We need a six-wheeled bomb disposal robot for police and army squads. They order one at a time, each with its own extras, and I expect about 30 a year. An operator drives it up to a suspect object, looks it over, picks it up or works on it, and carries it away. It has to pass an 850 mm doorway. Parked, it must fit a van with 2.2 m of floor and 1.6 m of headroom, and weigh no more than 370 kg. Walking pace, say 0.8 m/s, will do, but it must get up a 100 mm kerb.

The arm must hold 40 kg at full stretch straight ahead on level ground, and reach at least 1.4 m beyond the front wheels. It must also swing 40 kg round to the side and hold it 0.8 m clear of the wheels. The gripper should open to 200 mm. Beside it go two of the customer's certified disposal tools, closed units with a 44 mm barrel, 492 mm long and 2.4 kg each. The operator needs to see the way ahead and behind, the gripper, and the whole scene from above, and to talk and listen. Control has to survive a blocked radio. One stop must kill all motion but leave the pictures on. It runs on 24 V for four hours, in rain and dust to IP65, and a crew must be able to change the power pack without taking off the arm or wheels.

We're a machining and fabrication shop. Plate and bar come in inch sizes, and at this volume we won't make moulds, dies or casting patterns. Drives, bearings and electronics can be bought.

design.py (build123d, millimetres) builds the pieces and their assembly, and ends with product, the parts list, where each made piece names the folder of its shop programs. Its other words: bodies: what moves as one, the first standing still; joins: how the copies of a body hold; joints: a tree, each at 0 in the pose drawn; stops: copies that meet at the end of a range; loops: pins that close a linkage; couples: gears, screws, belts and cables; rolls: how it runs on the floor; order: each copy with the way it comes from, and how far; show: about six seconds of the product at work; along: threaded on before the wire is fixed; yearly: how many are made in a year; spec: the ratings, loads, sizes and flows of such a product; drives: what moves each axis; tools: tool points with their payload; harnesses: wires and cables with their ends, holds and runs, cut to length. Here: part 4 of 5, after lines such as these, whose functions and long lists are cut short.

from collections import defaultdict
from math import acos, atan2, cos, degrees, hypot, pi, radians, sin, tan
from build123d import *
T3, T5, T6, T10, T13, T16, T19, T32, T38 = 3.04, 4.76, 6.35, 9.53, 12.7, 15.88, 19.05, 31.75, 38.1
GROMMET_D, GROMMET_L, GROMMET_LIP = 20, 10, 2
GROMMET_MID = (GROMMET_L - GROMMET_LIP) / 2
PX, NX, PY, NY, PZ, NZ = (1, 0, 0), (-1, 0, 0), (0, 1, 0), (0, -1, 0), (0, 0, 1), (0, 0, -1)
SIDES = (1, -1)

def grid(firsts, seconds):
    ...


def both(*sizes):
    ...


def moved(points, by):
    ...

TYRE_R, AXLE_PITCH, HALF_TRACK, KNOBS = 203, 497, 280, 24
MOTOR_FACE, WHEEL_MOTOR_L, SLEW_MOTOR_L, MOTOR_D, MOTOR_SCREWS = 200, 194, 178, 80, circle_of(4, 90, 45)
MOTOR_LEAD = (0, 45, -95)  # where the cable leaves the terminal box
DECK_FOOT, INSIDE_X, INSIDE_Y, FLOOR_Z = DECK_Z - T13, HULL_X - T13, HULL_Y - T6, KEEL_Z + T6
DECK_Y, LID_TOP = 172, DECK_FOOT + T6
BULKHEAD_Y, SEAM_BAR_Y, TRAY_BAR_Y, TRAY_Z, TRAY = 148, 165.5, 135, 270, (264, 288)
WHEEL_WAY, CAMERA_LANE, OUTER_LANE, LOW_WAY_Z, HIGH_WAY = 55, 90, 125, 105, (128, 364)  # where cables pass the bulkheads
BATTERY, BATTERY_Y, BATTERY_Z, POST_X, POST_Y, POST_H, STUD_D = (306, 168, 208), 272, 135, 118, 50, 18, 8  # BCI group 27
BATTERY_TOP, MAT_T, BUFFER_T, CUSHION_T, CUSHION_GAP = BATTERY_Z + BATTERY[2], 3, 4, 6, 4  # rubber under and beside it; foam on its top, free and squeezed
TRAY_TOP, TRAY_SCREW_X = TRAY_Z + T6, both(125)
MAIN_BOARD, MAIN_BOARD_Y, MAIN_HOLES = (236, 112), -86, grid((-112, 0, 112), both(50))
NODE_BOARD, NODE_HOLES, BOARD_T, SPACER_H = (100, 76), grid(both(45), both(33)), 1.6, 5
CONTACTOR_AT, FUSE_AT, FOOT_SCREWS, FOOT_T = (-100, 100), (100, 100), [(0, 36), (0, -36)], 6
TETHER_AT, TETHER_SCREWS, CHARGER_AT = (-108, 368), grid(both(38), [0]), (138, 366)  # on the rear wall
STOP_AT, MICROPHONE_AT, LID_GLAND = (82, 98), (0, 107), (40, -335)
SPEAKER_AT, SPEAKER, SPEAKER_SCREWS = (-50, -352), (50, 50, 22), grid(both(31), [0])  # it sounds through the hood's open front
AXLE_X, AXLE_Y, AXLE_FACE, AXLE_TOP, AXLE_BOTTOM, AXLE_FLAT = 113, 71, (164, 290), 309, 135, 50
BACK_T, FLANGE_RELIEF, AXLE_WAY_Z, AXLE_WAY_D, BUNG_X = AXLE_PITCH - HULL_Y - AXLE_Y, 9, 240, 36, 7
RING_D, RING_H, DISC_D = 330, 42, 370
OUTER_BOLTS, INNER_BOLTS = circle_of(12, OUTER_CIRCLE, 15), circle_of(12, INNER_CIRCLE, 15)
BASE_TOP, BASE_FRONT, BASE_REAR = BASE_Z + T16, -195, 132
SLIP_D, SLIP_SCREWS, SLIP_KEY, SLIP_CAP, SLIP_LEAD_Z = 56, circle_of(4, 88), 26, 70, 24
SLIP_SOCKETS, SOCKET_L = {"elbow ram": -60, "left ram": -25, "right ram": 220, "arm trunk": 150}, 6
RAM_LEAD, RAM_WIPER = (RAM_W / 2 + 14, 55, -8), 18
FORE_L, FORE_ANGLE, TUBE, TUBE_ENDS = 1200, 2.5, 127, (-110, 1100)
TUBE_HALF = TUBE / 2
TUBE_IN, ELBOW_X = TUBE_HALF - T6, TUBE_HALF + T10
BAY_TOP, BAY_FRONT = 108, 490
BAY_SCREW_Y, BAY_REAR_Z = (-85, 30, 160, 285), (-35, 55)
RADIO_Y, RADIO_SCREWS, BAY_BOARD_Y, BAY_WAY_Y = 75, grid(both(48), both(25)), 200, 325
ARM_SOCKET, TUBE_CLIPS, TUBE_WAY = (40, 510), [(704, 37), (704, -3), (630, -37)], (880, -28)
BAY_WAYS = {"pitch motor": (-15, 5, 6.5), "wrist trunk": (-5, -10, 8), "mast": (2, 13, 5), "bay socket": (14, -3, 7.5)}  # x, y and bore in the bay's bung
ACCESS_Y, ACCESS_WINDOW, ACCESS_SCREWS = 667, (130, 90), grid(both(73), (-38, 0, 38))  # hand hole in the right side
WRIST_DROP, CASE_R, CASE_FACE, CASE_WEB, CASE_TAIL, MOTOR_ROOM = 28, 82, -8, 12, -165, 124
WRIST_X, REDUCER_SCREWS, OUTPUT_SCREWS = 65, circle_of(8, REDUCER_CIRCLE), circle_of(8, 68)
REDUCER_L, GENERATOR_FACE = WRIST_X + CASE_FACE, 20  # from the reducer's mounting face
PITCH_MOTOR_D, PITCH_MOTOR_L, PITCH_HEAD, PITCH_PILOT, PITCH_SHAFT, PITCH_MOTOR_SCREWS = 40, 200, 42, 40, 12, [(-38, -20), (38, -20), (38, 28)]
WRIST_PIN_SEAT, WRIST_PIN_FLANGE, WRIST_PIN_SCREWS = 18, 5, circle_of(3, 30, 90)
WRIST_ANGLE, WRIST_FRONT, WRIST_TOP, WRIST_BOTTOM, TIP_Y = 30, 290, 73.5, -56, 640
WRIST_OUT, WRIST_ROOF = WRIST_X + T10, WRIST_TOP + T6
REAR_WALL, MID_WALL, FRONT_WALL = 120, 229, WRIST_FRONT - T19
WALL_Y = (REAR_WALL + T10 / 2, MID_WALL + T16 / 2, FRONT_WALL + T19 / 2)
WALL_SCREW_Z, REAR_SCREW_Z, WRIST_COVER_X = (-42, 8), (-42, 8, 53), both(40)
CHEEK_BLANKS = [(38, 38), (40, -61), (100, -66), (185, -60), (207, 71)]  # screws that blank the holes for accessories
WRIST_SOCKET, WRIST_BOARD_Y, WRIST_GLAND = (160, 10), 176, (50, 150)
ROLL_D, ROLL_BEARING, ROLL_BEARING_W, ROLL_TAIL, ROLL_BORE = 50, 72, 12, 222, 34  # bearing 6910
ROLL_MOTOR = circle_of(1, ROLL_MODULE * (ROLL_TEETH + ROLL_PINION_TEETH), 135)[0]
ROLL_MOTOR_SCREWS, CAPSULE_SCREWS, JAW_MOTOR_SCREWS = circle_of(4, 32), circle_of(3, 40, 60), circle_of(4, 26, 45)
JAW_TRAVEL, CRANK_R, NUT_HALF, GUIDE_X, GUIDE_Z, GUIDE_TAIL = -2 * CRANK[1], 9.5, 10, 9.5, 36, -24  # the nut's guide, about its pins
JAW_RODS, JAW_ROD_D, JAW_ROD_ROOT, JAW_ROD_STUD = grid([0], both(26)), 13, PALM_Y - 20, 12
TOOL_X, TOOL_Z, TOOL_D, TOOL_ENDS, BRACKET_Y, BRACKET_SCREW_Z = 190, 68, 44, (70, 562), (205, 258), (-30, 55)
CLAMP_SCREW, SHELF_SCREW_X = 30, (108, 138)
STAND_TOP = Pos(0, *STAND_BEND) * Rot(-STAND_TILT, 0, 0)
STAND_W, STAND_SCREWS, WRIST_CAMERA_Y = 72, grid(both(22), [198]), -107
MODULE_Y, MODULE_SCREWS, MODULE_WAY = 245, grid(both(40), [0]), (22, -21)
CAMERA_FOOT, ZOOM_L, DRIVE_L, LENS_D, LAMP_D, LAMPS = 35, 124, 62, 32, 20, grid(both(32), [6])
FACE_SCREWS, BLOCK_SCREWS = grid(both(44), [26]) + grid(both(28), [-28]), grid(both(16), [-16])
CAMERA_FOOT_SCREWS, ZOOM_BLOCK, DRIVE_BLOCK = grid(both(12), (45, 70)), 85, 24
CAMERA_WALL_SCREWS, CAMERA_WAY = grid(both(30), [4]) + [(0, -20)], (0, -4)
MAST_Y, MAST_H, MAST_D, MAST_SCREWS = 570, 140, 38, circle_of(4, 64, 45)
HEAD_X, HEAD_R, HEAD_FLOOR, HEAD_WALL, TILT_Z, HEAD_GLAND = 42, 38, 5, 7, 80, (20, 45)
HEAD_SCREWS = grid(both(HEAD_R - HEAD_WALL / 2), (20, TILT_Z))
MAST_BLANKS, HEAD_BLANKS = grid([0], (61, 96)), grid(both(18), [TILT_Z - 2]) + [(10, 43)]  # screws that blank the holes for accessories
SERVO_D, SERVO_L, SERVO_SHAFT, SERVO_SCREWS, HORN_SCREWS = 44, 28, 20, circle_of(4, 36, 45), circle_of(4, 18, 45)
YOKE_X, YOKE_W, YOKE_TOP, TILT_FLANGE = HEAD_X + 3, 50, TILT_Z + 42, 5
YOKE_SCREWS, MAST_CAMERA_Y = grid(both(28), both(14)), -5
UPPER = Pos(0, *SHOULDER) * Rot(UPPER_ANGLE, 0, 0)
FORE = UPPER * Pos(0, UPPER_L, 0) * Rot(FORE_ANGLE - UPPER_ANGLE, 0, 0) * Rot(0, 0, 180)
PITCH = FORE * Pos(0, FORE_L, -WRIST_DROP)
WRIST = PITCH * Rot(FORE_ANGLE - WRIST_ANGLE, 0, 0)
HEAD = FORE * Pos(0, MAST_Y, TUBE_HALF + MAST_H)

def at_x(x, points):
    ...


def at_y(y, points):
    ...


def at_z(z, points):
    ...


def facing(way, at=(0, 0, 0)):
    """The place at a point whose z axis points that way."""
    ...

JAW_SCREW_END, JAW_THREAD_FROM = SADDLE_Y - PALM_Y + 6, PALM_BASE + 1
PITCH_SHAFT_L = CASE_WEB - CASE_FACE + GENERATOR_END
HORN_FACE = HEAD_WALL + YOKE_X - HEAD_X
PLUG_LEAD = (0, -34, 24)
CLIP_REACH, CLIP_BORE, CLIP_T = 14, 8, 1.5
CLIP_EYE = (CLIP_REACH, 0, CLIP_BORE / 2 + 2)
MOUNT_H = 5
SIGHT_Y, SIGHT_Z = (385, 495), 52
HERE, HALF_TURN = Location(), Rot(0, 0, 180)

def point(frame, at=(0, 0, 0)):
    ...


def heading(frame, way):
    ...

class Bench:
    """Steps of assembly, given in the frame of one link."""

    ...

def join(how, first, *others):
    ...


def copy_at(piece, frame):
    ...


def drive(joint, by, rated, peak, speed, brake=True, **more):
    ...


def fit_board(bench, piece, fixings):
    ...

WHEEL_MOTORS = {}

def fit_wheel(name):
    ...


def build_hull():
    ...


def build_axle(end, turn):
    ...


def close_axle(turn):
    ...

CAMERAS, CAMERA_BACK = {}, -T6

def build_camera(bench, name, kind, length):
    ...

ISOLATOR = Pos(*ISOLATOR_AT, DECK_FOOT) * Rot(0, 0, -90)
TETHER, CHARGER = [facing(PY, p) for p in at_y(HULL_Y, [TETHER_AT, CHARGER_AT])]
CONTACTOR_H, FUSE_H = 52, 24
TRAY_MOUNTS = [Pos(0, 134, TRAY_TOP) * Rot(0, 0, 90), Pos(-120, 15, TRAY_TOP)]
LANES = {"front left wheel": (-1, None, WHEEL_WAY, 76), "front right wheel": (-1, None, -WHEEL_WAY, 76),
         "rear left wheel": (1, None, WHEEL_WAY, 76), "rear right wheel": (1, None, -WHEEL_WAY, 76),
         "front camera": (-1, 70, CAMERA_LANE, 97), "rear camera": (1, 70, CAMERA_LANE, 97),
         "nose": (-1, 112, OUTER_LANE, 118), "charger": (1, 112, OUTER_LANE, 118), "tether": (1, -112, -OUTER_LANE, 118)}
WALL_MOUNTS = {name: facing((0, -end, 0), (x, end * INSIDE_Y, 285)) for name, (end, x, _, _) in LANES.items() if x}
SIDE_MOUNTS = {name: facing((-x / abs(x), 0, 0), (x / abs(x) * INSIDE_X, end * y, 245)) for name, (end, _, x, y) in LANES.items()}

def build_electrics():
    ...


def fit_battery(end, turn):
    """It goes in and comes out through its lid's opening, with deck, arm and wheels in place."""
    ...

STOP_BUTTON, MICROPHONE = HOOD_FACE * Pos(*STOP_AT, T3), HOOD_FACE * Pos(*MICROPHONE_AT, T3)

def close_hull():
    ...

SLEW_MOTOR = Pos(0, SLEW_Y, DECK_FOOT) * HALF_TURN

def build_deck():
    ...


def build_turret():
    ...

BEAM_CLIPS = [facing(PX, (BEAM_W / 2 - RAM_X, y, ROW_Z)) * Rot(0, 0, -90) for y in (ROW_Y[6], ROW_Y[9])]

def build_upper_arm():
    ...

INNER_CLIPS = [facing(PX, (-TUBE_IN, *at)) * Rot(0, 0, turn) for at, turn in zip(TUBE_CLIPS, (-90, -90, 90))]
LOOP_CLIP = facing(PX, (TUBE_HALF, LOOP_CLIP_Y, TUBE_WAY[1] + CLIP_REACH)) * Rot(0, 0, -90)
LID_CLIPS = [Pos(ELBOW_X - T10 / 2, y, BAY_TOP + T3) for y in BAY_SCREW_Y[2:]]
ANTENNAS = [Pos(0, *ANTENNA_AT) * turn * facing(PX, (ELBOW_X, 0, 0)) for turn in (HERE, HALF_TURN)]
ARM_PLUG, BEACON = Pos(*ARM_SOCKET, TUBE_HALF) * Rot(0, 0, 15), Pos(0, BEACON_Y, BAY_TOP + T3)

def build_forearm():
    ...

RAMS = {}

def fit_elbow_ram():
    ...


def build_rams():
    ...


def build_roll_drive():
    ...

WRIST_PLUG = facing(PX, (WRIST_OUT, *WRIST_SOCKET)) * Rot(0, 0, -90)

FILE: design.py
def build_wrist():
    box = Bench(WRIST, "wrist", build_roll_drive().steps)
    cheek = box.aside()
    cheek.put("Tool cheek", Pos(WRIST_X, 0, 0))
    brackets = cheek.unit([("Tool bracket", Pos(0, y, 0)) for y in BRACKET_Y], PX, 30)
    cheek.screws("Button screw M8x25", at_x(WRIST_X, grid(BRACKET_Y, BRACKET_SCREW_Z)), NX)
    cheek.put("Trunk socket", WRIST_PLUG, PX)
    box.take("tool cheek", cheek, PX, 40)
    box.put("Rear wall", Pos(0, REAR_WALL, 0), NX)
    box.put("Wrist cheek", Pos(-WRIST_OUT, 0, 0), NX)
    for side in SIDES:
        box.screws("Button screw M8x20", at_x(side * WRIST_OUT, grid(WALL_Y[1:], WALL_SCREW_Z)), (side, 0, 0))
        box.screws("Button screw M5x20", at_x(side * WRIST_OUT, grid(WALL_Y[:1], REAR_SCREW_Z)), (side, 0, 0))
    wrist = ROBOT.at(WRIST, "wrist")
    wrist.take("wrist", box, PY, 240)
    wrist.screws("Wrist pin", [(WRIST_OUT, 0, 0)], PX)
    wrist.screws("Button screw M5x12", at_x(WRIST_OUT + WRIST_PIN_FLANGE, WRIST_PIN_SCREWS), PX)
    wrist.screws("Hub screw M10x25", at_x(-WRIST_OUT, OUTPUT_SCREWS), NX)
    wrist.screws("Button screw M5x8", at_x(-WRIST_OUT, CHEEK_BLANKS), NX)
    wrist.put("Wrist roof", Pos(0, 0, WRIST_TOP))
    wrist.screws("Button screw M5x12", at_z(WRIST_ROOF, grid(WRIST_COVER_X, WALL_Y[::2])), PZ)
    wrist.screws("Gland", at_z(WRIST_ROOF, [WRIST_GLAND]), PZ)
    wrist.put("Tool module", Pos(0, MODULE_Y, WRIST_ROOF))
    wrist.screws("Button screw M5x12", at_z(WRIST_ROOF + FOOT_T, moved(MODULE_SCREWS, (0, MODULE_Y))), PZ)
    seat = wrist.at(STAND_TOP * Pos(0, WRIST_CAMERA_Y, T6 + CAMERA_FOOT))
    camera = build_camera(seat, "wrist", "Zoom", ZOOM_L)
    Bench(WRIST, "wrist", camera.steps).put("Camera stand", HERE, NZ)
    camera.screws("Button screw M5x12", at_z(-CAMERA_FOOT - T6, CAMERA_FOOT_SCREWS), NZ)
    wrist.take("wrist camera", camera, PZ, 40)
    wrist.screws("Button screw M5x12", at_z(WRIST_ROOF + T6, STAND_SCREWS), PZ)
    floor = wrist.aside(Pos(0, 0, WRIST_BOTTOM))
    floor.put("Wrist floor", Pos(0, 0, -T5))
    fit_board(floor.at(Pos(0, WRIST_BOARD_Y, 0)), "Node board", NODE_HOLES)
    wrist.take("wrist floor", floor, NZ, 50)
    wrist.screws("Button screw M5x12", at_z(WRIST_BOTTOM - T5, grid(WRIST_COVER_X, WALL_Y[::2])), NZ)
    wrist.put("Trunk plug", WRIST_PLUG, PX, 25)
    for z in both(TOOL_Z):
        line = facing(PY, (TOOL_X, 0, z))
        loose = wrist.aside() if z > 0 else wrist
        tool = loose.unit([("Tool", line), ("Tool nozzle", line)], PX, 60)[0]
        if z > 0:
            knobs = [facing(PY, (TOOL_X, SIGHT_Y[1], z + SIGHT_Z)), Pos(TOOL_X, SIGHT_Y[0] + 9, z + SIGHT_Z + 18)]
            sight, *dials = loose.unit([("Sight", Pos(TOOL_X, 0, z)), *[("Sight knob", place) for place in knobs]], NY, 460)
            join("clamp", tool, sight)
            join("glue", sight, *dials)  # the knobs come on the bought sight, and turn in it
            wrist.take("sighted tool", loose, PX, 60)
        join("clamp", tool, *brackets, *wrist.unit([("Tool clamp", Pos(TOOL_X, y, z)) for y in BRACKET_Y], PX, 40))
        wrist.screws("Cap screw M6x30", at_x(TOOL_X + 19, moved(grid(BRACKET_Y, both(CLAMP_SCREW)), (0, z))), PX, 40)
    wrist.put("Tool shelf", Pos(0, 0, WRIST_ROOF))
    wrist.screws("Button screw M5x16", at_z(WRIST_ROOF + T6, grid(SHELF_SCREW_X, BRACKET_Y)), PZ)


PAN_SERVO, TILT_SERVO = facing(NZ, (0, 0, HEAD_FLOOR + HEAD_WALL)), facing(NX, (HEAD_WALL - HEAD_X, 0, TILT_Z))


def build_mast():
    fore = ROBOT.at(FORE, "forearm")
    fore.put("Mast", Pos(0, MAST_Y, TUBE_HALF))
    fore.screws("Button screw M6x16", at_z(TUBE_HALF + 9, moved(MAST_SCREWS, (0, MAST_Y))), PZ)
    fore.at(Pos(0, MAST_Y, TUBE_HALF)).screws("Button screw M5x8", at_x(-MAST_D / 2, MAST_BLANKS), NX)
    head = Bench(HEAD, "pan")
    head.put("Head case")
    head.screws("Button screw M5x8", at_y(HEAD_R, HEAD_BLANKS), PY)
    pan = head.unit([("Pan servo", PAN_SERVO), ("Pan servo output", PAN_SERVO, "forearm")], PZ, 0, path=[(PZ, 42), (PX, 80)])
    head.screws("Button screw M3x12", at_z(HEAD_FLOOR, SERVO_SCREWS), NZ)
    tilt = head.unit([("Tilt servo", TILT_SERVO), ("Tilt servo output", TILT_SERVO, "tilt")], PX, 100)
    head.screws("Button screw M3x12", at_x(-HEAD_X, moved(SERVO_SCREWS, (0, TILT_Z))), NX)
    head.screws("Gland", at_y(-HEAD_R, [HEAD_GLAND]), NY)
    head.put("Head cover", Pos(HEAD_X - T6, 0, 0), PX)
    head.screws("Button screw M3x12", at_x(HEAD_X, HEAD_SCREWS), PX)
    cradle = head.at(body="tilt")
    top = YOKE_TOP + T3
    camera = build_camera(cradle.at(Pos(0, MAST_CAMERA_Y, top + T6 + CAMERA_FOOT)), "mast", "Zoom", ZOOM_L)
    under = Bench(HEAD, "tilt", camera.steps)
    under.put("Camera shelf", Pos(0, 0, top), NZ)
    camera.screws("Button screw M5x12", at_z(-CAMERA_FOOT - T6, CAMERA_FOOT_SCREWS), NZ)
    under.put("Yoke", HERE, NZ)
    under.screws("Button screw M4x8", at_z(YOKE_TOP, YOKE_SCREWS), NZ)
    head.take("mast camera", camera, PZ, 90)
    cradle.screws("Cap screw M3x8", at_x(-YOKE_X - T3, moved(HORN_SCREWS, (0, TILT_Z))), NX)
    cradle.put("Tilt pin", facing(PX, (YOKE_X + T3, 0, TILT_Z)), PX)
    cradle.screws("Cap screw M3x8", at_x(YOKE_X + T3 + TILT_FLANGE, moved(HORN_SCREWS, (0, TILT_Z))), PX)
    post = ROBOT.at(HEAD, "forearm")
    post.take("head", head, PZ, 50)
    post.screws("Set screw M6x10", [(MAST_D / 2, 0, -12)], PX, 20)
    post.joint("pan", "pan", PZ)
    head.joint("tilt", "tilt", PX, (0, 0, TILT_Z), range=[-45, 90])
    drive("pan", pan, 3, 6, 45, brake=False)
    drive("tilt", tilt, 3, 6, 45, brake=False)


BAY_BUNG = Pos(0, BAY_WAY_Y, TUBE_HALF)


def close_forearm():
    """Its cables are laid by now: the clips are wrapped round them through the hand hole, and the slit bung is closed on them."""
    fore = ROBOT.at(FORE, "forearm")
    fore.put("Trunk socket", ARM_PLUG)
    for place in INNER_CLIPS:
        fore.put("Cable clip", place, path=[(PX, 20), ((0, 0, -place.position.Z), abs(place.position.Z)), (PX, 130)])
    fore.screws("Button screw M6x16", at_x(-TUBE_HALF, TUBE_CLIPS), NX)
    fore.screws("Lock nut M6", at_x(CLIP_T - TUBE_IN, TUBE_CLIPS), PX, 140)
    hole = fore.at(facing(PX, (TUBE_HALF, ACCESS_Y, 0)))
    hole.put("Access cover")
    hole.screws("Button screw M5x10", at_z(T3, ACCESS_SCREWS), PZ)
    join("press", "Forearm tube-1", fore.put("Bay bung", BAY_BUNG))
    lid = fore.aside()
    lid.put("Bay lid")
    lid.put("Beacon", BEACON)
    lid.at(BEACON).screws("Panel nut M12", [(0, 0, -T3)], NZ, 15)
    fore.take("bay lid", lid, (0, -1, 2), 200)
    edge = both(ELBOW_X - T10 / 2)
    clipped = grid(edge[:1], BAY_SCREW_Y[2:])
    fore.screws("Button screw M5x12", at_y(TUBE_ENDS[0] - T3, grid(edge, BAY_REAR_Z)), NY)
    fore.screws("Button screw M5x12", at_z(BAY_TOP + T3, [p for p in grid(edge, BAY_SCREW_Y) if p not in clipped]), PZ)
    fore.unit([("Cable clip", place) for place in LID_CLIPS], PZ, 20)
    fore.screws("Button screw M5x12", at_z(BAY_TOP + T3 + CLIP_T, clipped), PZ)
    fore.put("Cable clip", LOOP_CLIP, PX, 20)
    fore.at(LOOP_CLIP).screws("Button screw M5x10", [(0, 0, CLIP_T)], PZ)
    fore.put("Trunk plug", ARM_PLUG, PZ, 25)


ROBOT = Bench(HERE, "hull")
ENDS = (("front", HERE), ("rear", HALF_TURN))
build_hull()
for hull_end in ENDS:
    build_axle(*hull_end)
build_electrics()
for hull_end in ENDS:
    close_axle(hull_end[1])
build_deck()
build_turret()
for hull_end in ENDS:
    fit_battery(*hull_end)
close_hull()
build_upper_arm()
fit_elbow_ram()
build_forearm()
build_rams()
build_wrist()
build_mast()
close_forearm()
for wheel_name in WHEEL_MOTORS:
    fit_wheel(wheel_name)


# ---------------------------------------------------------------- wiring
# Rails
#   PACK   24 V, 100 Ah: two batteries in series, plus to the fuse block and minus through the isolator
#          The charger lies across the pack, by the block's 15 A tap and ahead of the isolator: it charges with the key out, and can't feed the robot then
#          With the key in, and the link between flat batteries taken off, a fresh pack on the charger's socket can drive the arm up
#   +24V   behind the 125 A fuse and the contactor; the controller holds it to 115 A
#          On the main board a 20 A fuse for each wheel, 15 A for each actuator, and 10 A for slew and for the arm; 5 A on each node board for what lies beyond it
#   VBAT   from the block's 5 A tap, so radio and cameras outlive a stop
#   +12V   3 A, made on the main board from VBAT; 3.3 V is made on each board
# Each motor has its driver and encoder built in, and takes 24 V, ground and the CAN pair; all but jaws, pan and tilt have a spring brake.
# A driver holds its supply to the current below, and gives peak torque at a lower speed
#   six wheels, 19 A each, and slew, 7.1 A      their own leads to the main board
#   three actuators, 11.7 A each                slip ring, then a loop to each foot
#   wrist pitch, 5.7 A; pan and tilt, 0.7 A     slip ring, arm trunk, node board in the bay; the trunk is held to 8 A
#   claw roll, 2.4 A; jaws, 2.6 A               wrist trunk, node board in the wrist; the jaws through the capsule
# The stop button lies in series with the contactor's coil: it cuts all drives, and the brakes fall in.
# Drive cameras, microphone, speaker and tether modem go to the main board, which carries the tilt sensor; mast camera, radio and beacon to the bay's
# board; wrist camera and tool module to the wrist's. The modem bridges the bus to a fibre, so a cut tether leaves bus and radio alive.

DRIVE_PORTS = {"middle right wheel": ("J4", (-45, 38)), "slew": ("J5", (-17, 38)), "middle left wheel": ("J6", (45, 38)),
               "rear right wheel": ("J7", (-72, 38)), "rear left wheel": ("J8", (72, 38)),
               "front right wheel": ("J9", (-45, -45)), "front left wheel": ("J10", (45, -45))}
MAIN_PORTS = {"plus": ("J1", (-100, 34)), "minus": ("J2", (100, 34)), "standby": ("J3", (-107, 12)), **DRIVE_PORTS,
              "slip ring": ("J11", (-50, 5)), "nose": ("J12", (96.25, -49)), "coil": ("J13", (-79, 3)),
              "front camera": ("J14", (71, -49)), "rear camera": ("J15", (105, 12)), "tether": ("J16", (14, 40)), "slip signals": ("J17", (-10, 5))}
NODE_PORTS = {"in": ("J1", (28, -2)), "out": ("J2", (2, 12)), "motor": ("J3", (-2, -12)), "aux": ("J4", (26, 24)),
              "radio": ("J5", (5, -30)), "camera": ("J6", (28, -26)), "beacon": ("J7", (-12, -30))}
MAIN, BAY_NODE, WRIST_NODE = ("Main board-1", MAIN_PORTS), ("Node board-1", NODE_PORTS), ("Node board-2", NODE_PORTS)
HARNESSES = []
# Free length from each end or hold to the next
FREE_LENGTHS = {
    "pack plus": [62, 255], "contactor feed": [195], "board plus": [130], "series link": [62, 315, 62], "pack minus": [185],
    "board minus": [200, 235], "standby": [95, 215, 120], "charger": [21, 130, 395, 170, 67, 135], "coil": [180], "middle left wheel": [190],
    "middle right wheel": [190], "front left wheel": [150, 415, 230, 230], "front right wheel": [150, 415, 230, 230],
    "rear right wheel": [150, 420, 230, 265], "rear left wheel": [150, 420, 230, 265], "slew": [165], "slip ring": [70, 85, 85],
    "front camera": [32, 155, 400, 195, 180], "rear camera": [32, 155, 400, 195, 325], "tether": [100, 395, 170, 410],
    "nose": [125, 395, 170, 145], "hood": [70, 32, 80, 75, 80], "elbow ram": [205], "left ram": [250], "right ram": [215],
    "arm trunk": [445, 116, 470, 128, 205], "bay socket": [245, 160], "pitch motor": [325, 415, 185], "wrist trunk": [350, 360, 76, 365, 140],
    "mast": [395, 160], "radio": [80], "antenna 1": [80], "antenna 2": [80], "beacon": [300], "tilt servo": [55], "mast camera": [110, 230, 60],
    "jaw motor": [80], "capsule": [88], "roll motor": [125], "wrist socket": [100], "tool module": [170], "wrist camera": [60, 370, 185],
    "tool 1": [345], "tool 2": [390],
}


def feed(name):
    return "+24V_" + name.upper().replace(" ", "_")


def video(line):
    return f"{line}+", f"{line}-", "SCREEN"


def camera_nets(line):
    return "AUX12", "GND", "CANH", "CANL", *video(line)


TRUNK_NETS = ("+24V", "GND", "CANH", "CANL", "+12V", *video("VIDEO"))
SLIP_NETS = [net for name in (*RAMS, "arm") for net in (feed(name), "GND")]


def pair(net, gauge, amps, kind="silicone"):
    return [(net, f"AWG{gauge} {kind} red", amps), ("GND", f"AWG{gauge} {kind} black", amps)]


def bus(gauge):  # for short leads inside a metal case
    return [("CANH", f"AWG{gauge} silicone yellow", 0.05), ("CANL", f"AWG{gauge} silicone green", 0.05)]


def picture(amps):  # likewise
    return [("+12V", "AWG22 silicone orange", amps), *[(net, f"AWG22 silicone {colour}", 0.02) for net, colour in zip(video("VIDEO"), ("white", "blue", "grey"))]]


def led(frame, *points):
    return [point(frame, p) for p in points]


class Harness:
    """A method that adds an end or a hold gives its name, so that a run reads from one end to the other."""

    def __init__(self, name, after):
        self.ends, self.holds, self.runs, self.lengths = {}, {}, [], iter(FREE_LENGTHS.get(name, ()))
        self.entry = {"name": name.capitalize(), "after": after, "ends": self.ends, "holds": self.holds, "runs": self.runs}
        HARNESSES.append(self.entry)

    def end(self, **words):
        self.ends[name := "abcd"[len(self.ends)]] = words
        return name

    def hold(self, frame, at, along, **words):
        self.holds[name := f"h{len(self.holds) + 1}"] = {**words, "at": point(frame, at), "along": heading(frame, along)}
        return name

    def port(self, board, name, **more):
        return self.end(board=board[0], ref=board[1][name][0], keyed="coding pegs and a label", **more)

    def lead(self, copy, frame, at, out, row=None, by="lead", **more):
        return self.end(on=copy, by=by, at=point(frame, at), out=heading(frame, out), **({"row": heading(frame, row)} if row else {}), **more)

    def ring(self, copy, at, out, stud=PZ, **more):
        return self.lead(copy, HERE, at, out, stud, "ring M8", **more)

    def post(self, side, end, out, lift=0):
        battery = copy_at("Battery", Pos(0, end * BATTERY_Y, 0))
        return self.ring(battery, (side * POST_X, end * (BATTERY_Y - POST_Y), BATTERY_TOP + POST_H + lift), out, after=battery)

    def plug(self, number, frame):
        return self.lead(f"Trunk socket-{number}", frame, PLUG_LEAD, NY, by="M17 8", drawn=f"Trunk plug-{number}", amps=10, mm2=1.5)

    def clip(self, frame, **more):
        return self.hold(frame, CLIP_EYE, PY, by=copy_at("Cable clip", frame), **more)

    def inner_clip(self, number):
        return self.clip(FORE * INNER_CLIPS[number], after="Lock nut M6-1")

    def gland(self, frame):
        return self.hold(frame, (0, 0, 14), PZ, by=copy_at("Gland", frame))

    def mount(self, frame, radius):
        return self.hold(frame, (0, 0, MOUNT_H + radius), PY, tie=copy_at("Tie mount", frame))

    def grommet(self, piece, at):
        return self.hold(HERE, at, PY, by=copy_at(piece, Pos(*at)))

    def bulkhead(self, piece, end, x, z):
        return self.grommet(piece, (x, end * (BULKHEAD_Y + GROMMET_MID), z))

    def into_bay(self, name):
        x, y, _ = BAY_WAYS[name]
        return [*led(FORE * BAY_BUNG, (x, 110, -30), (x, y + 30, -40)), self.hold(FORE * BAY_BUNG, (x, y, -GROMMET_MID), PZ, by="Bay bung-1", after="Bay bung-1")]

    def lane(self, name, radius):
        """From an end wall to the rim of the tray."""
        end, wall_x, x, y = LANES[name]
        side, drop = x / abs(x), wall_x or x / abs(x) * 14
        way = [self.mount(WALL_MOUNTS[name], radius)] if wall_x else []
        way += [[drop, end * 371, 170], [drop, end * 364, 123], [x, end * 320, LOW_WAY_Z]]
        way += [self.bulkhead("Thin grommet" if wall_x else "Thick grommet", end, x, LOW_WAY_Z), [(x + side * 150) / 2, end * y, 140]]
        return [*way, self.mount(SIDE_MOUNTS[name], radius), [side * 148, end * y, 290]]

    def run(self, *via, **more):
        spans = [word for stop in via[:-1] for word in ([stop, next(self.lengths, 0)] if isinstance(stop, str) else [stop])]
        self.runs.append({"via": [*spans, via[-1]], **more})

    def wires(self, cores, ends="ab", first=(1, 1)):
        self.entry.setdefault("wires", []).extend([net, f"{ends[0]}.{first[0] + k}", f"{ends[1]}.{first[1] + k}", size, amps]
                                                  for k, (net, size, amps) in enumerate(cores))

    def cable(self, kind, d, cores=(), ends="ab", first=(1, 1)):
        pins = {"cores": [[net, str(first[0] + k), str(first[1] + k), colour, amps] for k, (net, colour, amps) in enumerate(cores)]} if cores else {}
        self.entry.setdefault("cables", []).append({"kind": kind, "d": d, "from": ends[0], "to": ends[1], **pins})

    def bus_pair(self, mm2=0.34, d=2.8, ends="ab", first=(3, 3)):  # thin-walled ETFE, as is the video pair
        self.cable(f"2x{mm2} twisted pair robot cable", d, [("CANH", "yellow", 0.05), ("CANL", "green", 0.05)], ends, first)

    def video_pair(self, line="VIDEO", mm2=0.34, d=3, ends="ab", first=(6, 6)):
        self.cable(f"2x{mm2} screened twisted pair robot cable", d, list(zip(video(line), ("white", "blue", "grey"), (0.02, 0.02, 0.01))), ends, first)

    def drive_lead(self, net, gauge, amps):
        self.wires(pair(net, gauge, amps))
        self.bus_pair()

    def trunk(self, net, amps, low_amps):
        self.drive_lead(net, 16, amps)
        self.wires([("+12V", "AWG22 silicone orange", low_amps)], first=(5, 5))
        self.video_pair()

    def camera_cable(self, line):
        colours = ("red", "black", "yellow", "green", "white", "blue", "grey")
        self.cable("3x2x0.08 screened robot cable", 3.8, list(zip(camera_nets(line), colours, (0.4, 0.4, 0.05, 0.05, 0.02, 0.02, 0.01))))


def over(port, z=328, dy=0):
    x, y = MAIN_PORTS[port][1]
    return [x, y + MAIN_BOARD_Y + dy, z]


IN_HULL, NOSE_PLUG, HEAVY_PLUG = "Charging socket-1", (72, -338, 349), {"amps": 23, "mm2": 4}  # the high-current kind of the 5.08 plug


def wire_supply():
    fuse, contactor = [[(at[0], at[1] + dy, TRAY_TOP + high) for dy in (-16, 16)] for at, high in ((FUSE_AT, FUSE_H), (CONTACTOR_AT, CONTACTOR_H))]
    switch, taps = led(ISOLATOR, (-14, 0, -28), (14, 0, -28)), Pos(*FUSE_AT, TRAY_TOP)

    def link(name, net, colour="red", after=IN_HULL):
        harness = Harness(name, after)
        harness.wires([(net, f"35 mm2 silicone {colour}", 115)])
        return harness
    high = lambda side, end: h.bulkhead("Thick grommet", end, side * HIGH_WAY[0], HIGH_WAY[1])
    h = link("pack plus", "PACK")
    h.run(h.post(1, -1, (0.2, 1, 0)), high(1, -1), [128, -70, 366], [112, 20, 312], h.ring("Fuse block-1", fuse[0], NY))
    h = link("contactor feed", "FUSED")
    h.run(h.ring("Fuse block-1", fuse[1], (-1, 0.3, 0)), [0, 135, 318], h.ring("Contactor-1", contactor[1], (1, 0.3, 0)))
    h = link("board plus", "+24V")
    h.run(h.ring("Contactor-1", contactor[0], NY), h.port(MAIN, "plus", by="ring M8", out=PY))
    h = link("series link", "MIDDLE", "blue")
    h.run(h.post(-1, -1, (-0.2, 1, 0)), high(-1, -1), high(-1, 1), h.post(-1, 1, (-0.2, -1, 0)))
    h = link("pack minus", "MINUS", "black", "@rear battery bar")
    h.run(h.post(1, 1, PY), [120, 300, 370], [108, 340, 366], h.ring("Isolator-1", switch[0], PX, NZ))
    h = link("board minus", "GND", "black")
    h.run(h.ring("Isolator-1", switch[1], NY, NZ), [62, 250, 370], [100, 192, 366], high(1, 1), [112, 80, 362], [88, 20, 325],
          h.port(MAIN, "minus", by="ring M8", out=PY))
    h = Harness("standby", IN_HULL)
    h.run(h.lead("Fuse block-1", taps, (-14, 15, 14), NX), [50, 132, 284], h.mount(TRAY_MOUNTS[0], 1.7), [-60, 125, 284], [-68, 65, 284],
          [-110, 45, 283], h.mount(TRAY_MOUNTS[1], 1.7), [-122, -45, 320], h.port(MAIN, "standby"))
    h.wires([("VBAT", "AWG16 silicone red", 2)])
    h = Harness("charger", IN_HULL)
    fork = h.hold(HERE, (CHARGER_AT[0], 350, CHARGER_AT[1]), PY)
    h.run(h.lead("Charging socket-1", CHARGER, (0, 0, -14), NZ, PX), fork)
    h.run(fork, [126, 332, 360], [112, 356, 350], *h.lane("charger", 1.9)[:-1], h.lead("Fuse block-1", taps, (14, 15, 14), PX, by="spade 6.3", fitted_in_place=True))
    h.run(fork, [144, 270, 368], h.post(1, 1, (1, 0.8, 0), 4))
    h.wires([("CHARGE", "AWG14 silicone red", 10)])
    h.wires([("MINUS", "AWG14 silicone black", 10)], "ac", (2, 1))
    h = Harness("coil", IN_HULL)
    h.run(h.lead("Contactor-1", Pos(*CONTACTOR_AT, TRAY_TOP), (11, -28, 20), NY, PX), [-84, 0, 300], [-88, -55, 318], h.port(MAIN, "coil"), cover="twisted")
    h.wires([("STOP", "AWG22 silicone red", 0.2), ("COIL", "AWG22 silicone blue", 0.2)])


def wire_hull():
    for name, (motor, frame) in WHEEL_MOTORS.items():
        h, side = Harness(name, IN_HULL), heading(frame, PZ)[0]
        start = h.lead(motor, frame * Pos(0, 0, MOTOR_FACE), MOTOR_LEAD, NZ, PX)
        if name in LANES:
            end = LANES[name][0]
            way = [[side * 60, end * 490, 250], [side * 14, end * 460, 243],
                   h.grommet("Cable bung", (side * BUNG_X, end * (AXLE_PITCH - AXLE_Y - GROMMET_MID), AXLE_WAY_Z)), *h.lane(name, 4.8),
                   *([[side * 135, 40, 340], [side * 80, -15, 352]] if end > 0 else [[side * 120, -85, 340], [side * 70, -112, 345]])]
        else:
            way = [[side * 66, 0, 256], [side * 50, 0, 290], over(name, 338, 24)]
        h.run(start, *way, h.port(MAIN, name, fitted_in_place=name in LANES, **HEAVY_PLUG), cover="braid")
        h.drive_lead(feed(name), 12, 19)
    h = Harness("slew", "@deck")
    h.run(h.lead("Slew motor-1", SLEW_MOTOR, MOTOR_LEAD, NZ, PX), [-2, 20, 272], [-8, -6, 288], over("slew", 332, 20), h.port(MAIN, "slew"), cover="braid")
    h.drive_lead(feed("slew"), 16, 7.1)
    h = Harness("slip ring", "@slip ring")  # its plugs go ahead of it through the deck, and are plugged in through the front bulkhead's window
    fork = h.hold(HERE, (-20, -45, 360), (-0.4, -1, -0.3))
    h.run(h.lead("Slip ring shaft-1", HERE, (0, 0, DECK_FOOT), NZ, PX, pitch=1.5), fork, cover="ties")
    h.run(fork, h.port(MAIN, "slip ring", **HEAVY_PLUG))
    h.run(fork, h.port(MAIN, "slip signals"))
    h.wires([core for name in RAMS for core in pair(feed(name), 12, 11.7, "PTFE")] + pair(feed("arm"), 14, 8, "PTFE"))
    h.bus_pair(ends="ac", first=(9, 1))
    h.wires([("+12V", "AWG22 PTFE orange", 1.6)], "ac", (11, 3))
    h.video_pair(ends="ac", first=(12, 4))
    for name, way in (("front", [[135, -105, 322], [95, -120, 328]]), ("rear", [[149, 60, 366], [146, -20, 345], [122, -66, 326]])):
        h, (module, frame), end = Harness(f"{name} camera", IN_HULL), CAMERAS[name], LANES[f"{name} camera"][0]
        h.run(h.lead(module, frame, (0, DRIVE_L - DRIVE_BLOCK, CAMERA_WAY[1]), NY),
              h.grommet("Thin grommet", point(frame, (0, GROMMET_L - GROMMET_MID, CAMERA_WAY[1]))), [22, end * 364, 372], [64, end * 369, 340],
              *h.lane(f"{name} camera", 2.1), *way, h.port(MAIN, f"{name} camera", fitted_in_place=True))
        h.camera_cable(name.upper())
    h = Harness("tether", IN_HULL)
    h.run(h.lead("Tether modem-1", TETHER, (0, 0, 0), NZ, PX), [TETHER_AT[0], 361, 345], *h.lane("tether", 2.1), [-149, 90, 362], [-128, 45, 380], [-20, 8, 345],
          over("tether", 328, 20), h.port(MAIN, "tether", fitted_in_place=True))
    h.camera_cable("VIDEO")
    stop = [("STANDBY", "AWG24 PTFE red", 0.2), ("STOP", "AWG24 PTFE blue", 0.2)]
    microphone = [*pair("AUX12", 26, 0.02, "PTFE"), ("MICROPHONE", "AWG26 PTFE white", 0.01)]
    speaker = pair("SPEAKER", 26, 0.3, "PTFE")
    h = Harness("nose", IN_HULL)  # the lid parts from the hull at a plug on the battery's top
    h.run(h.end(by="JST SM 7", at=NOSE_PLUG, out=PX, row=PY, mates="Hood.a"), [108, -362, 346], *h.lane("nose", 2), [125, -130, 324],
          h.port(MAIN, "nose", fitted_in_place=True), cover="braid")
    h.wires(stop + microphone + speaker)
    h = Harness("hood", "@nose")
    fork = h.hold(HERE, (*LID_GLAND, LID_TOP + 10), PZ)
    h.run(h.end(by="JST SM 7", at=NOSE_PLUG, out=NX, row=PY, mates="Nose.a", fitted_in_place=True), h.gland(facing(NZ, (*LID_GLAND, DECK_FOOT))), fork, cover="braid")
    h.run(fork, [60, -352, 425], h.lead("Stop button-1", STOP_BUTTON, (0, 0, -16), NZ, PX))
    h.run(fork, [20, -352, 425], h.lead("Microphone-1", MICROPHONE, (0, 0, -12), NZ, PX))
    h.run(fork, [20, -333, 430], h.lead("Speaker-1", Pos(*SPEAKER_AT, LID_TOP), (SPEAKER[0] / 2, 15, 15), PX, PY))
    h.wires(stop)
    h.wires(microphone, "ac", (3, 1))
    h.wires(speaker, "ad", (6, 1))

def wire_arm():
    cap = Pos(0, 0, BASE_TOP + SLIP_LEAD_Z)
    outlet = lambda h, name, plug: h.lead("Slip ring housing-1", cap * Rot(0, 0, SLIP_SOCKETS[name]), (SLIP_CAP / 2 + SOCKET_L, 0, 0), PX, by=plug, keyed="a label")
    for name, way in (("elbow ram", [(62, -130, 497), (72, -175, 510), (80, -150, 540)]), ("left ram", [(108, -75, 500), (100, -170, 505), (92, -160, 548)]),
                      ("right ram", [(-85, -100, 498), (-80, -170, 510), (-85, -145, 540)])):
        h, (units, frame) = Harness(name, "Ear pin-2"), RAMS[name]
        h.run(outlet(h, name, "M12 power 4"), *led(HERE, *way), h.lead(units[0], frame, RAM_LEAD, PX, PY), cover="braid")
        h.drive_lead(feed(name), 14, 11.7)
    h = Harness("arm trunk", "Trunk plug-2")
    h.run(outlet(h, "arm trunk", "M17 8"), *led(UPPER, (-122, 85, -15), (-130, 180, 15)), h.clip(UPPER * BEAM_CLIPS[0]), h.clip(UPPER * BEAM_CLIPS[1]),
          *led(FORE, (120, 55, -10), (105, 35, 70), (88, 100, 122)), h.clip(FORE * LID_CLIPS[0]), h.clip(FORE * LID_CLIPS[1]),
          *led(FORE, (72, 380, 116)), h.plug(2, FORE * ARM_PLUG), cover="braid")
    h.trunk("+24V", 8, 1.6)
    h = Harness("bay socket", "Trunk socket-2")
    h.run(h.lead("Trunk socket-2", FORE * ARM_PLUG, (0, 0, -14), NZ, PX, pitch=1.5), *led(FORE, (38, 485, 20)), *h.into_bay("bay socket"),
          *led(FORE, (20, 290, 96), (28, 225, 102)), h.port(BAY_NODE, "in", fitted_in_place=True), cover="ties")
    h.trunk("+24V", 8, 1.6)
    h = Harness("pitch motor", "Node board-1")
    h.run(h.lead("Pitch motor-1", PITCH, (CASE_WEB + PITCH_HEAD / 2, -PITCH_MOTOR_L, WRIST_DROP), NY, PX), *led(FORE, (0, 880, 25)), h.inner_clip(0),
          *h.into_bay("pitch motor"), *led(FORE, (-22, 295, 95), (-22, 210, 101)), h.port(BAY_NODE, "motor"), cover="braid")
    h.drive_lead("+24V", 16, 5.7)
    h = Harness("wrist trunk", "Trunk plug-1")
    h.run(h.plug(1, WRIST * WRIST_PLUG), *led(PITCH, (105, -10, 45)), h.clip(FORE * LOOP_CLIP),
          *led(FORE, (74, 935, -28), (60, *TUBE_WAY), (-10, 800, -24)), h.inner_clip(1), h.inner_clip(2),
          *h.into_bay("wrist trunk"), *led(FORE, (-3, 285, 96), (2, 240, 102)), h.port(BAY_NODE, "out"), cover="braid")
    h.trunk("OUT24", 5, 0.5)
    h = Harness("mast", "@head")
    h.run(h.lead("Pan servo output-1", HEAD * PAN_SERVO, (0, 0, 38), PZ, PX), *led(FORE, (0, MAST_Y, 62), (4, 545, 36)), *h.into_bay("mast"),
          *led(FORE, (6, 310, 100), (13, 255, 100)), h.port(BAY_NODE, "aux"), cover="braid")
    h.wires(pair("AUX24", 26, 0.7))
    h.bus_pair(0.14, 2)
    h.wires([("AUX12", "AWG26 silicone orange", 0.4)], first=(5, 5))
    h.video_pair("CAMERA", 0.14, 2.6)
    radio = FORE * Pos(0, RADIO_Y, TUBE_HALF + 14)
    h = Harness("radio", "Radio-1")
    h.run(h.lead("Radio-1", radio, (0, 32, 0), PY, PX, "JST XH 7"), *led(FORE, (5, 155, 97)), h.port(BAY_NODE, "radio"), cover="twisted")
    h.wires([("GND", "AWG22 silicone black", 0.7), *bus(24), *picture(0.7)])
    for k, (side, antenna) in enumerate(zip(SIDES, ANTENNAS), 1):
        h = Harness(f"antenna {k}", "Radio-1")
        h.run(h.lead("Radio-1", radio, (side * 15, -32, 0), NY, by="SMA"), h.lead(f"Antenna-{k}", FORE * antenna, (0, 0, -20), NZ, by="SMA"))
        h.cable("coax RG178", 1.8)
    h = Harness("beacon", "Trunk socket-2")
    h.run(h.lead("Beacon-1", FORE * BEACON, (0, 0, -12), NZ, PX), *led(FORE, (0, -60, 76), (0, 20, 96), (-30, 90, 97), (-12, 158, 96)),
          h.port(BAY_NODE, "beacon"), cover="twisted")
    h.wires([("AUX12", "AWG24 silicone red", 0.1), ("BEACON", "AWG24 silicone blue", 0.1)])


def zoom_lead(h, name, *slack):
    module, frame = CAMERAS[name]
    return [h.lead(module, frame, (0, ZOOM_L - ZOOM_BLOCK, CAMERA_WAY[1]), NY, PX), *led(frame, *slack), h.gland(frame * facing(NY, (0, CAMERA_BACK, CAMERA_WAY[1])))]


def wire_head():
    servo_top = HEAD_FLOOR + HEAD_WALL + SERVO_L
    h = Harness("tilt servo", "Tilt servo-1")
    h.run(h.lead("Pan servo-1", HEAD, (12, 8, servo_top), PZ, PY), h.lead("Tilt servo-1", HEAD * TILT_SERVO, (0, 0, -SERVO_L), NZ, PX, "JST PH 4"))
    h.wires([*pair("AUX24", 26, 0.35), *bus(26)])
    h = Harness("mast camera", "Gland-4")
    h.run(*zoom_lead(h, "mast", (15, 29, -8), (32, 20, 0), (15, 11, 4)), *led(HEAD, (0, -80, 158), (10, -112, 110), (20, -95, 55)), h.gland(HEAD * facing(NY, at_y(-HEAD_R, [HEAD_GLAND])[0])),
          *led(HEAD, (17, -14, 51)), h.lead("Pan servo-1", HEAD, (12, -4, servo_top), PZ, PX, "solder", pitch=2), cover="sleeve")
    h.wires(pair("AUX12", 26, 0.4, "PTFE"))
    h.bus_pair(0.08, 1.6)
    h.video_pair("CAMERA", 0.08, 2)


def wire_wrist():
    h, gap = Harness("jaw motor", "Jaw motor-1"), WRIST * Pos(0, ROLL_TAIL + 22, 0)
    h.run(h.lead("Capsule-1", gap, (0, 0, 6), PY, PX, "solder"), *led(gap, (9, 7, 7), (10, 10, -6), (0, 12, -12), (-10, 14, -6), (-9, 17, 7)),
          h.lead("Jaw motor-1", gap, (0, 24, 6), NY, PX))
    h.wires([*pair("OUT24", 22, 2.6, "PTFE"), *bus(26)])
    for name, copy, at, out, row, port, cores in (
            ("capsule", "Capsule shaft-1", (0, ROLL_TAIL - 8, 0), NY, PX, "out", [*pair("OUT24", 22, 2.6), *bus(22)]),
            ("roll motor", "Roll motor-1", (ROLL_MOTOR[0] + 20, 155, ROLL_MOTOR[1]), PX, PY, "motor", [*pair("+24V", 22, 2.4), *bus(22)]),
            ("wrist socket", "Trunk socket-1", (WRIST_OUT - 14, *WRIST_SOCKET), NX, PY, "in", [*pair("+24V", 18, 5), *bus(22), *picture(0.5)])):
        h = Harness(name, "@wrist")
        h.run(h.lead(copy, WRIST, at, out, row), h.port(WRIST_NODE, port, fitted_in_place=port == "in"))
        h.wires(cores)
    module = WRIST * Pos(0, MODULE_Y, WRIST_ROOF)
    h = Harness("tool module", "Tool module-1")
    h.run(h.lead("Tool module-1", module, (*MODULE_WAY, -T6 - 1), NZ, PX), *led(WRIST, (26, 208, 40)), h.port(WRIST_NODE, "aux", fitted_in_place=True), cover="twisted")
    h.wires([*pair("AUX24", 26, 0.1), *bus(26)])
    h = Harness("wrist camera", "@wrist camera")
    h.run(*zoom_lead(h, "wrist"), *led(CAMERAS["wrist"][1], (8, -53, -5), (40, -64, -6), (68, -23, -11), (66, 72, -26)), *led(WRIST, (52, 146, 140)),
          h.gland(WRIST * Pos(*WRIST_GLAND, WRIST_ROOF)), *led(WRIST, (38, 170, 42), (16, 178, 18), (20, 158, -8)), h.port(WRIST_NODE, "camera", fitted_in_place=True))
    h.camera_cable("CAMERA")
    for k, (z, way) in enumerate(((TOOL_Z, [(110, 200, 130), (170, 80, 120), (188, 35, 92)]), (-TOOL_Z, [(120, 165, 112), (150, 100, 20), (185, 35, -45)])), 1):
        h = Harness(f"tool {k}", "Tool shelf-1")
        h.run(h.lead("Tool module-1", module, (33, -4 - 8 * k, 17), PX, PY), *led(WRIST, *way),
              h.lead(f"Tool-{k}", WRIST, (TOOL_X, TOOL_ENDS[0], z), NY, PX, "spring"), cover="twisted")
        h.wires([(f"TOOL{k}{pole}", "AWG20 silicone red", 0.1) for pole in "AB"])


wire_supply()
wire_hull()
wire_arm()
wire_head()
wire_wrist()


# ---------------------------------------------------------------- bill of materials

AL, STRONG_AL, SHEET = "aluminium 6061-T6", "aluminium 7075-T6", "aluminium 5052-H32"
STEEL, ALLOY, STAINLESS, BRONZE = "steel C45", "alloy steel 42CrMo4", "stainless steel 303", "phosphor bronze"
BLACK, POWDER, GREY, BRIGHT = "#17181a anodised", "#1c1d1f paint", "dark grey anodised aluminium", "aluminium"
ZINC, RUBBER, PLASTIC = "zinc steel", "black rubber", "black plastic"
WHEEL = "wheel: knobby tyre 16 x 6.50-8 on a spun aluminium rim"
WHEEL_MOTOR = "brushless motor with planetary gearbox, 24 V 400 W, 72 : 1, hollow shaft, with brake and its hand release, encoder and CAN driver"
SLEW_DRIVE = "brushless motor with planetary gearbox, 24 V 150 W, 250 : 1, with brake, absolute encoder and CAN driver"
PITCH_MOTOR = "sealed brushless motor with right-angle gearbox, 24 V 120 W, 20 : 1, with brake, absolute encoder and CAN driver"
REDUCER = "strain wave reducer, size 40, 160 : 1, 382 N m, sealed unit with crossed roller bearing"
ROLL_DRIVE = "brushless motor with planetary gearbox, 24 V 50 W, 150 : 1, with brake, absolute encoder and CAN driver"
JAW_MOTOR = "brushless motor with planetary gearbox, 24 V 55 W, 111 : 1, with encoder and CAN driver"
PAN_DRIVE = "strain wave servo 24 V 8 W, CAN, with absolute encoder and 8-way slip ring"
TILT_DRIVE = "strain wave servo 24 V 8 W, CAN, with absolute encoder"
ACTUATOR = "ball screw linear actuator 24 V 280 W, 16 kN, 305 mm stroke, 11 mm/s, with bushed eyes, brake, feedback and CAN driver"
SLEWING_RING = "four-point slewing ring bearing 330 mm, sealed, 80 inner teeth of module 2.5"
SLIP_RING = "slip ring, 8 ways of 20 A and 6 for signals, leads below and four sockets in its cap"
CAPSULE = "capsule slip ring 22 mm, 4 ways of 5 A, with leads"
ZOOM_CAMERA = "zoom camera block with two LED lamps, 12 V 5 W, balanced video; zoom, focus and lamps by CAN"
DRIVE_CAMERA = "wide-angle camera block with two LED lamps, 12 V 3 W, balanced video; lamps by CAN"
TOOL = "certified recoilless disruptor, closed unit"
SIGHT = "aiming sight with its own cell, on a barrel clamp"
COARSE = {3: 0.5, 4: 0.7, 5: 0.8, 6: 1, 8: 1.25, 10: 1.5, 12: 1.75}


def thread(d, start, way, length, pitch=None, male=False):
    return {"male": male, "d": d, "pitch": pitch or COARSE[d], "from": start, "to": [s + w * length for s, w in zip(start, way)]}


def tapped(d, points, way, length):
    return [thread(d, p, way, length) for p in points]


def made(material, finish, **more):
    return {"material": material, "finish": finish, **more}


def bought(name, finish=None, material=None, grams=None, **more):
    known = {"finish": finish, "material": material, "grams": grams}
    return {"bought": name, **{word: value for word, value in known.items() if value}, **more}


PIECES = {
    "Belly": made(SHEET, POWDER),
    "Hull side": made(SHEET, POWDER),
    "Bulkhead": made(SHEET, POWDER),
    "Battery cradle": made(SHEET, POWDER),
    "Seam bar": made(AL, POWDER),
    "Tray bar": made(AL, POWDER),
    "Guard": made(SHEET, POWDER),
    "Hood": made(SHEET, POWDER),
    "Axle roof": made(SHEET, POWDER),
    "Axle pan": made(SHEET, POWDER),
    "Bay lid": made(SHEET, POWDER),
    "Camera stand": made(SHEET, POWDER),
    "Yoke": made(SHEET, POWDER),
    "Axle hatch": made(SHEET, POWDER),
    "Service cover": made(SHEET, POWDER),
    "Access cover": made(SHEET, POWDER),
    "Deck": made(AL, BLACK),
    "Front lid": made(AL, BLACK),
    "Rear lid": made(AL, BLACK),
    "Guard web": made(AL, BLACK),
    "Hood cheek": made(AL, BLACK),
    "Axle end": made(AL, BLACK),
    "Axle face": made(AL, BLACK),
    "Axle back": made(AL, BLACK),
    "Long pod": made(AL, BLACK),
    "Short pod": made(AL, BLACK),
    "Turret disc": made(AL, BLACK),
    "Turret base": made(AL, BLACK),
    "Turret cheek": made(AL, BLACK),
    "Ram clevis": made(AL, BLACK),
    "Beam plate": made(AL, BLACK),
    "Top bar": made(AL, BLACK),
    "Bottom bar": made(AL, BLACK),
    "Tie plate": made(AL, BLACK),
    "Pivot boss": made(AL, BLACK),
    "Forearm tube": made(AL, BLACK),
    "Accessory bar": made(AL, BLACK),
    "Elbow cheek": made(AL, BLACK),
    "Elbow sleeve": made(AL, BLACK),
    "Pitch case": made(AL, BLACK),
    "Pitch cover": made(AL, BLACK),
    "Wrist cheek": made(AL, BLACK),
    "Tool cheek": made(AL, BLACK),
    "Rear wall": made(AL, BLACK),
    "Middle wall": made(AL, BLACK),
    "Front wall": made(AL, BLACK),
    "Wrist floor": made(AL, BLACK),
    "Wrist roof": made(AL, BLACK),
    "Tool bracket": made(AL, BLACK),
    "Tool clamp": made(AL, BLACK),
    "Zoom camera body": made(AL, BLACK),
    "Drive camera body": made(AL, BLACK),
    "Camera back": made(AL, BLACK),
    "Mast": made(AL, BLACK),
    "Head case": made(AL, BLACK),
    "Head cover": made(AL, BLACK),
    "Tray": made(AL, BRIGHT),
    "Cross bar": made(AL, BRIGHT),
    "Roll collar": made(AL, BRIGHT),
    "Tool shelf": made(AL, BRIGHT),
    "Camera face": made(AL, BRIGHT),
    "Camera shelf": made(AL, BRIGHT),
    "Jaw": made(AL, BRIGHT),
    "Roll shaft": made(STRONG_AL, GREY),
    "Palm": made(STRONG_AL, GREY),
    "Saddle": made(STRONG_AL, GREY),
    "Finger plate": made(STRONG_AL, GREY),
    "Ram sleeve": made(STRONG_AL, BLACK),
    "Jaw link": made(STRONG_AL, BRIGHT),
    "Wheel hub": made(STEEL, ZINC),
    "Hub washer": made(STEEL, ZINC),
    "Bearing spacer": made(STEEL, "steel"),
    "Roll gear": made(STEEL, "steel"),
    "Ballast": made(STEEL, POWDER),
    "Stub axle": made(ALLOY, ZINC),
    "Shoulder pin": made(ALLOY, ZINC),
    "Foot pin": made(ALLOY, ZINC),
    "Middle pin": made(ALLOY, ZINC),
    "Ear pin": made(ALLOY, ZINC),
    "Forearm pin": made(ALLOY, ZINC),
    "Elbow shaft": made(ALLOY, ZINC),
    "Slew pinion": made(ALLOY, "steel"),
    "Roll pinion": made(ALLOY, "steel"),
    "Elbow cap": made(STAINLESS, "stainless steel"),
    "Finger post": made(STAINLESS, "stainless steel"),
    "Tilt pin": made(STAINLESS, "stainless steel"),
    "Wrist pin": made(STAINLESS, "stainless steel"),
    "Jaw screw": made(ALLOY, ZINC, threads=[thread(12, (0, 0, JAW_THREAD_FROM), PZ, JAW_SCREW_END - JAW_THREAD_FROM, male=True)]),
    "Jaw rod": made(ALLOY, ZINC, threads=[thread(8, (0, 0, JAW_ROD_ROOT - JAW_ROD_STUD), PZ, JAW_ROD_STUD - 2, male=True)]),
    "Jaw nut": made(BRONZE, "bronze", threads=[thread(12, (0, GUIDE_TAIL, 0), PY, NUT_HALF - GUIDE_TAIL)]),
    "Battery mat": made("rubber EPDM", RUBBER),
    "Battery buffer": made("rubber EPDM", RUBBER),
    "Hull gasket": made("foam", RUBBER),
    "Camera gasket": made("rubber EPDM", RUBBER),
    "Battery pad": made("foam", RUBBER),
    "Jaw pad": made("rubber NBR", RUBBER),
    "Slip ring collar": made("rubber NBR", RUBBER),
    "Axle seal": made("foam", RUBBER),
    "Hatch gasket": made("foam", RUBBER),
    "Main board": made("FR4", "green plastic"),
    "Node board": made("FR4", "green plastic"),
    "Tyre": bought(WHEEL, "#2e2b27 rubber", "rubber", 4300),
    "Rim": bought(WHEEL, "polished aluminium", "aluminium", 1300),
    "Wheel motor": bought(WHEEL_MOTOR, POWDER, "steel", 5800, threads=tapped(6, at_z(0, MOTOR_SCREWS), NZ, 12)),
    "Wheel motor output": bought(WHEEL_MOTOR, "steel", "steel", 190),
    "Slew motor": bought(SLEW_DRIVE, POWDER, "steel", 4400, threads=tapped(6, at_z(0, MOTOR_SCREWS), NZ, 12)),
    "Slew motor output": bought(SLEW_DRIVE, "steel", "steel", 450),
    "Pitch motor": bought(PITCH_MOTOR, POWDER, "steel", 1900),
    "Pitch motor output": bought(PITCH_MOTOR, "steel", "steel", 60, threads=tapped(5, [(0, 0, PITCH_SHAFT_L)], NZ, 12)),
    "Reducer case": bought(REDUCER, "blackened steel", "steel", 1900),
    "Reducer output": bought(REDUCER, "blackened steel", "steel", 1150, threads=tapped(10, at_z(REDUCER_L, OUTPUT_SCREWS), NZ, 17)),
    "Wave generator": bought(REDUCER, "steel", "steel", 450),
    "Roll motor": bought(ROLL_DRIVE, POWDER, "steel", 620, threads=tapped(4, at_z(0, ROLL_MOTOR_SCREWS), NZ, 10)),
    "Roll motor output": bought(ROLL_DRIVE, "steel", "steel", 50),
    "Jaw motor": bought(JAW_MOTOR, POWDER, "steel", 330, threads=tapped(3, at_z(0, JAW_MOTOR_SCREWS), NZ, 10)),
    "Jaw motor output": bought(JAW_MOTOR, "steel", "steel", 20),
    "Pan servo": bought(PAN_DRIVE, POWDER, "aluminium", 190, threads=tapped(3, at_z(0, SERVO_SCREWS), NZ, 10)),
    "Tilt servo": bought(TILT_DRIVE, POWDER, "aluminium", 190, threads=tapped(3, at_z(0, SERVO_SCREWS), NZ, 10)),
    "Pan servo output": bought(PAN_DRIVE, "steel", "steel", 80),
    "Tilt servo output": bought(TILT_DRIVE, "steel", "steel", 50, threads=tapped(3, at_z(HORN_FACE, HORN_SCREWS), NZ, 7)),
    "Actuator": bought(ACTUATOR, "aluminium", "aluminium", 5600),
    "Actuator rod": bought(ACTUATOR, "stainless steel", "stainless steel", 1300),
    "Outer race": bought(SLEWING_RING, "blackened steel", "steel", 7200),
    "Inner race": bought(SLEWING_RING, "blackened steel", "steel", 6400, threads=tapped(10, at_z(RING_H, INNER_BOLTS), NZ, 22)),
    "Slip ring housing": bought(SLIP_RING, BLACK, "aluminium", 650),
    "Slip ring shaft": bought(SLIP_RING, "aluminium", "aluminium", 200),
    "Capsule": bought(CAPSULE, PLASTIC, "PA6", 25),
    "Capsule shaft": bought(CAPSULE, PLASTIC, "PA6", 5),
    "Bearing 30206 inner ring": bought("tapered roller bearing 30206, 30 x 62 x 17.25", "steel", "steel", 90),
    "Bearing 30206 outer ring": bought("tapered roller bearing 30206, 30 x 62 x 17.25", "steel", "steel", 140),
    "Bearing 6910 inner ring": bought("ball bearing 6910-2RS, 50 x 72 x 12", "steel", "steel", 60),
    "Bearing 6910 outer ring": bought("ball bearing 6910-2RS, 50 x 72 x 12", "steel", "steel", 70),
    "Thrust shaft washer": bought("thrust ball bearing 51101, 12 x 26 x 9", "steel", "steel", 11),
    "Thrust housing washer": bought("thrust ball bearing 51101, 12 x 26 x 9", "steel", "steel", 11),
    "Shaft seal": bought("radial shaft seal DIN 3760 40 x 62 x 7", RUBBER, "rubber NBR", 20),
    "Pivot bush": bought("flanged oil-filled bronze bush 30 x 34 x 20", "bronze", "bronze", 42),
    "Pin bush": bought("flanged graphite-plugged bronze bush 16 x 20 x 7", "bronze", "bronze", 11),
    "Jaw washer": bought("oil-filled bronze thrust washer 12 x 24 x 1.5", "bronze", "bronze", 4),
    "Battery": bought("sealed lead-acid battery 12 V 100 Ah, group 27, M8 studs, with carrying straps", "dark grey plastic", "ABS", 30000),
    "Contactor": bought("contactor 24 V 150 A, coil 24 V 4 W", PLASTIC, "PA6", 400),
    "Fuse block": bought("fuse block 32 V: 125 A between its studs, a fused tab of 15 A and a fused lead of 5 A", PLASTIC, "PA6", 110),
    "Isolator": bought("battery isolator switch 48 V 150 A with key, ignition-protected", "red plastic", "PA6", 180, threads=[thread(22, (0, 0, 0), PZ, 16, 1.5, True)]),
    "Stop button": bought("emergency stop switch 22 mm, 24 V 3 A, sealed, with leads", "#b02820 plastic", "PA6", 45, threads=[thread(22, (0, 0, 0), NZ, 16, 1.5, True)]),
    "Microphone": bought("sealed microphone capsule 12 V 0.2 W", "aluminium", "aluminium", 25, threads=[thread(12, (0, 0, 0), NZ, 12, 1, True)]),
    "Speaker": bought("sealed loudspeaker 8 ohm 2 W, with leads", PLASTIC, "ABS", 70),
    "Beacon": bought("LED beacon 12 V 1 W", "#d8d8ee plastic", "PC", 50, threads=[thread(12, (0, 0, 0), NZ, 12, 1, True)]),
    "Antenna": bought("whip antenna 900 MHz and 2.4 GHz on a bulkhead foot, SMA", PLASTIC, "PA6", 160, threads=[thread(12, (0, 0, 0), NZ, 20, 1, True)]),
    "Radio": bought("radio for CAN data, sound and balanced video, 12 V 8 W", "aluminium", "aluminium", 220),
    "Tether modem": bought("sealed fibre tether modem 12 V 3 W: CAN bridge and video, with lead", BLACK, "aluminium", 160),
    "Trunk socket": bought("panel socket M16, 8 poles, 10 A, with leads", "nickel", "brass", 30, threads=[thread(16, (0, 0, 0), NZ, 14, 1.5, True), thread(16, (0, 0, 3), PZ, 9, 0.75, True)]),
    "Charging socket": bought("charging socket M16, 2 poles, 16 A, with leads", "nickel", "brass", 30, threads=[thread(16, (0, 0, 0), NZ, 14, 1.5, True)]),
    "Trunk plug": bought("angled plug M16, 8 poles, 10 A", PLASTIC, "PA6", 35, threads=[thread(16, (0, 0, 3), PZ, 9, 0.75)]),
    "Zoom camera": bought(ZOOM_CAMERA, "aluminium", "aluminium", 260, threads=tapped(3, at_y(0, BLOCK_SCREWS), NY, 8)),
    "Zoom lens": bought(ZOOM_CAMERA, "#101418 plastic", "glass", 3),
    "Zoom lamp": bought(ZOOM_CAMERA, "chrome", "PC", 2),
    "Drive camera": bought(DRIVE_CAMERA, "aluminium", "aluminium", 70, threads=tapped(3, at_y(0, BLOCK_SCREWS), NY, 8)),
    "Drive lens": bought(DRIVE_CAMERA, "#101418 plastic", "glass", 3),
    "Drive lamp": bought(DRIVE_CAMERA, "chrome", "PC", 2),
    "Tool": bought(TOOL, "aluminium", "aluminium", 2400),
    "Tool nozzle": bought(TOOL, PLASTIC, "PA6", 20),
    "Sight": bought(SIGHT, "light grey paint", "aluminium", 260),
    "Sight knob": bought(SIGHT, PLASTIC, "PA6", 9),
    "Tool module": bought("certified tool control module 24 V 2 W, CAN, with leads", BLACK, "aluminium", 200),
    "Gland": bought("GLAND M12", PLASTIC),
    "Cable bung": bought("rubber grommet for a 36 mm bore, with two holes of 10 mm", RUBBER, "rubber EPDM", 13),
    "Bay bung": bought("slit rubber grommet for a 50 mm bore, with four holes", RUBBER, "rubber EPDM", 26),
    "Thick grommet": bought("rubber grommet for a 20 mm bore and a 10 mm cable", RUBBER, "rubber EPDM", 4),
    "Thin grommet": bought("rubber grommet for a 20 mm bore and a 4 mm cable", RUBBER, "rubber EPDM", 5),
    "Blanking plug": bought("rubber blanking grommet for a 20 mm bore", RUBBER, "rubber EPDM", 5),
    "Lens O-ring": bought("ORING 29x1.5"),
    "Lamp O-ring": bought("ORING 17x1.5"),
    "Jaw O-ring": bought("ORING 12x1.5"),
    "Breather": bought("membrane vent plug M12 x 1.5", PLASTIC, "PA6", 3, threads=[thread(12, (0, 0, 0), NZ, 6, 1.5, True)]),
    "Battery vent": bought("louvred vent for a 32 mm hole, with water-repellent mesh", PLASTIC, "PA6", 5),
    "Cable clip": bought("cushioned P-clip 8 mm", PLASTIC, "steel", 5),
    "Tie mount": bought("self-adhesive cable tie mount 19 x 19", PLASTIC, "PA6", 0.8),
    "Board spacer": bought("nylon spacer 3.2 x 6 x 5", "white plastic", "PA6", 0.2),
    "Key 6x28": bought("parallel key DIN 6885 A 6 x 6 x 28", "steel", "steel"),
    "Key 8x22": bought("parallel key DIN 6885 A 8 x 7 x 22", "steel", "steel"),
    "E-clip 12": bought("DIN6799 12"),
    "Circlip 50": bought("circlip DIN 471 50 x 2", "blackened steel", "spring steel", 10, flexible=True),
    "Dowel 8x24": bought("ISO2338 8x24"),
    "Dowel 8x40": bought("ISO2338 8x40"),
    "Dowel 4x14": bought("ISO2338 4x14"),
    "Hub nut": bought("ISO10511 M16x1.5"),
    "Jam nut M12": bought("ISO4035 M12"),
    "Lock nut M6": bought("ISO7040 M6"),
    "Panel nut M12": bought("panel nut M12 x 1", "nickel", "brass", 2, threads=[thread(12, (0, 0, 0), PZ, 3, 1)]),
    "Panel nut M22": bought("panel nut M22 x 1.5", "nickel", "brass", 8, threads=[thread(22, (0, 0, 0), PZ, 4, 1.5)]),
    "Wheel bolt": bought("ISO4017 M10x16"),
    "Eye bolt": bought("lifting eye bolt M10, grade 8, 400 kg in any direction", "blackened steel", "steel", 110, threads=[thread(10, (0, 0, 0), NZ, 17, male=True)]),
    "Button screw M3x12": bought("ISO7380 M3x12", "stainless steel"),
    "Button screw M4x8": bought("ISO7380 M4x8", "stainless steel"),
    "Button screw M4x16": bought("ISO7380 M4x16", "stainless steel"),
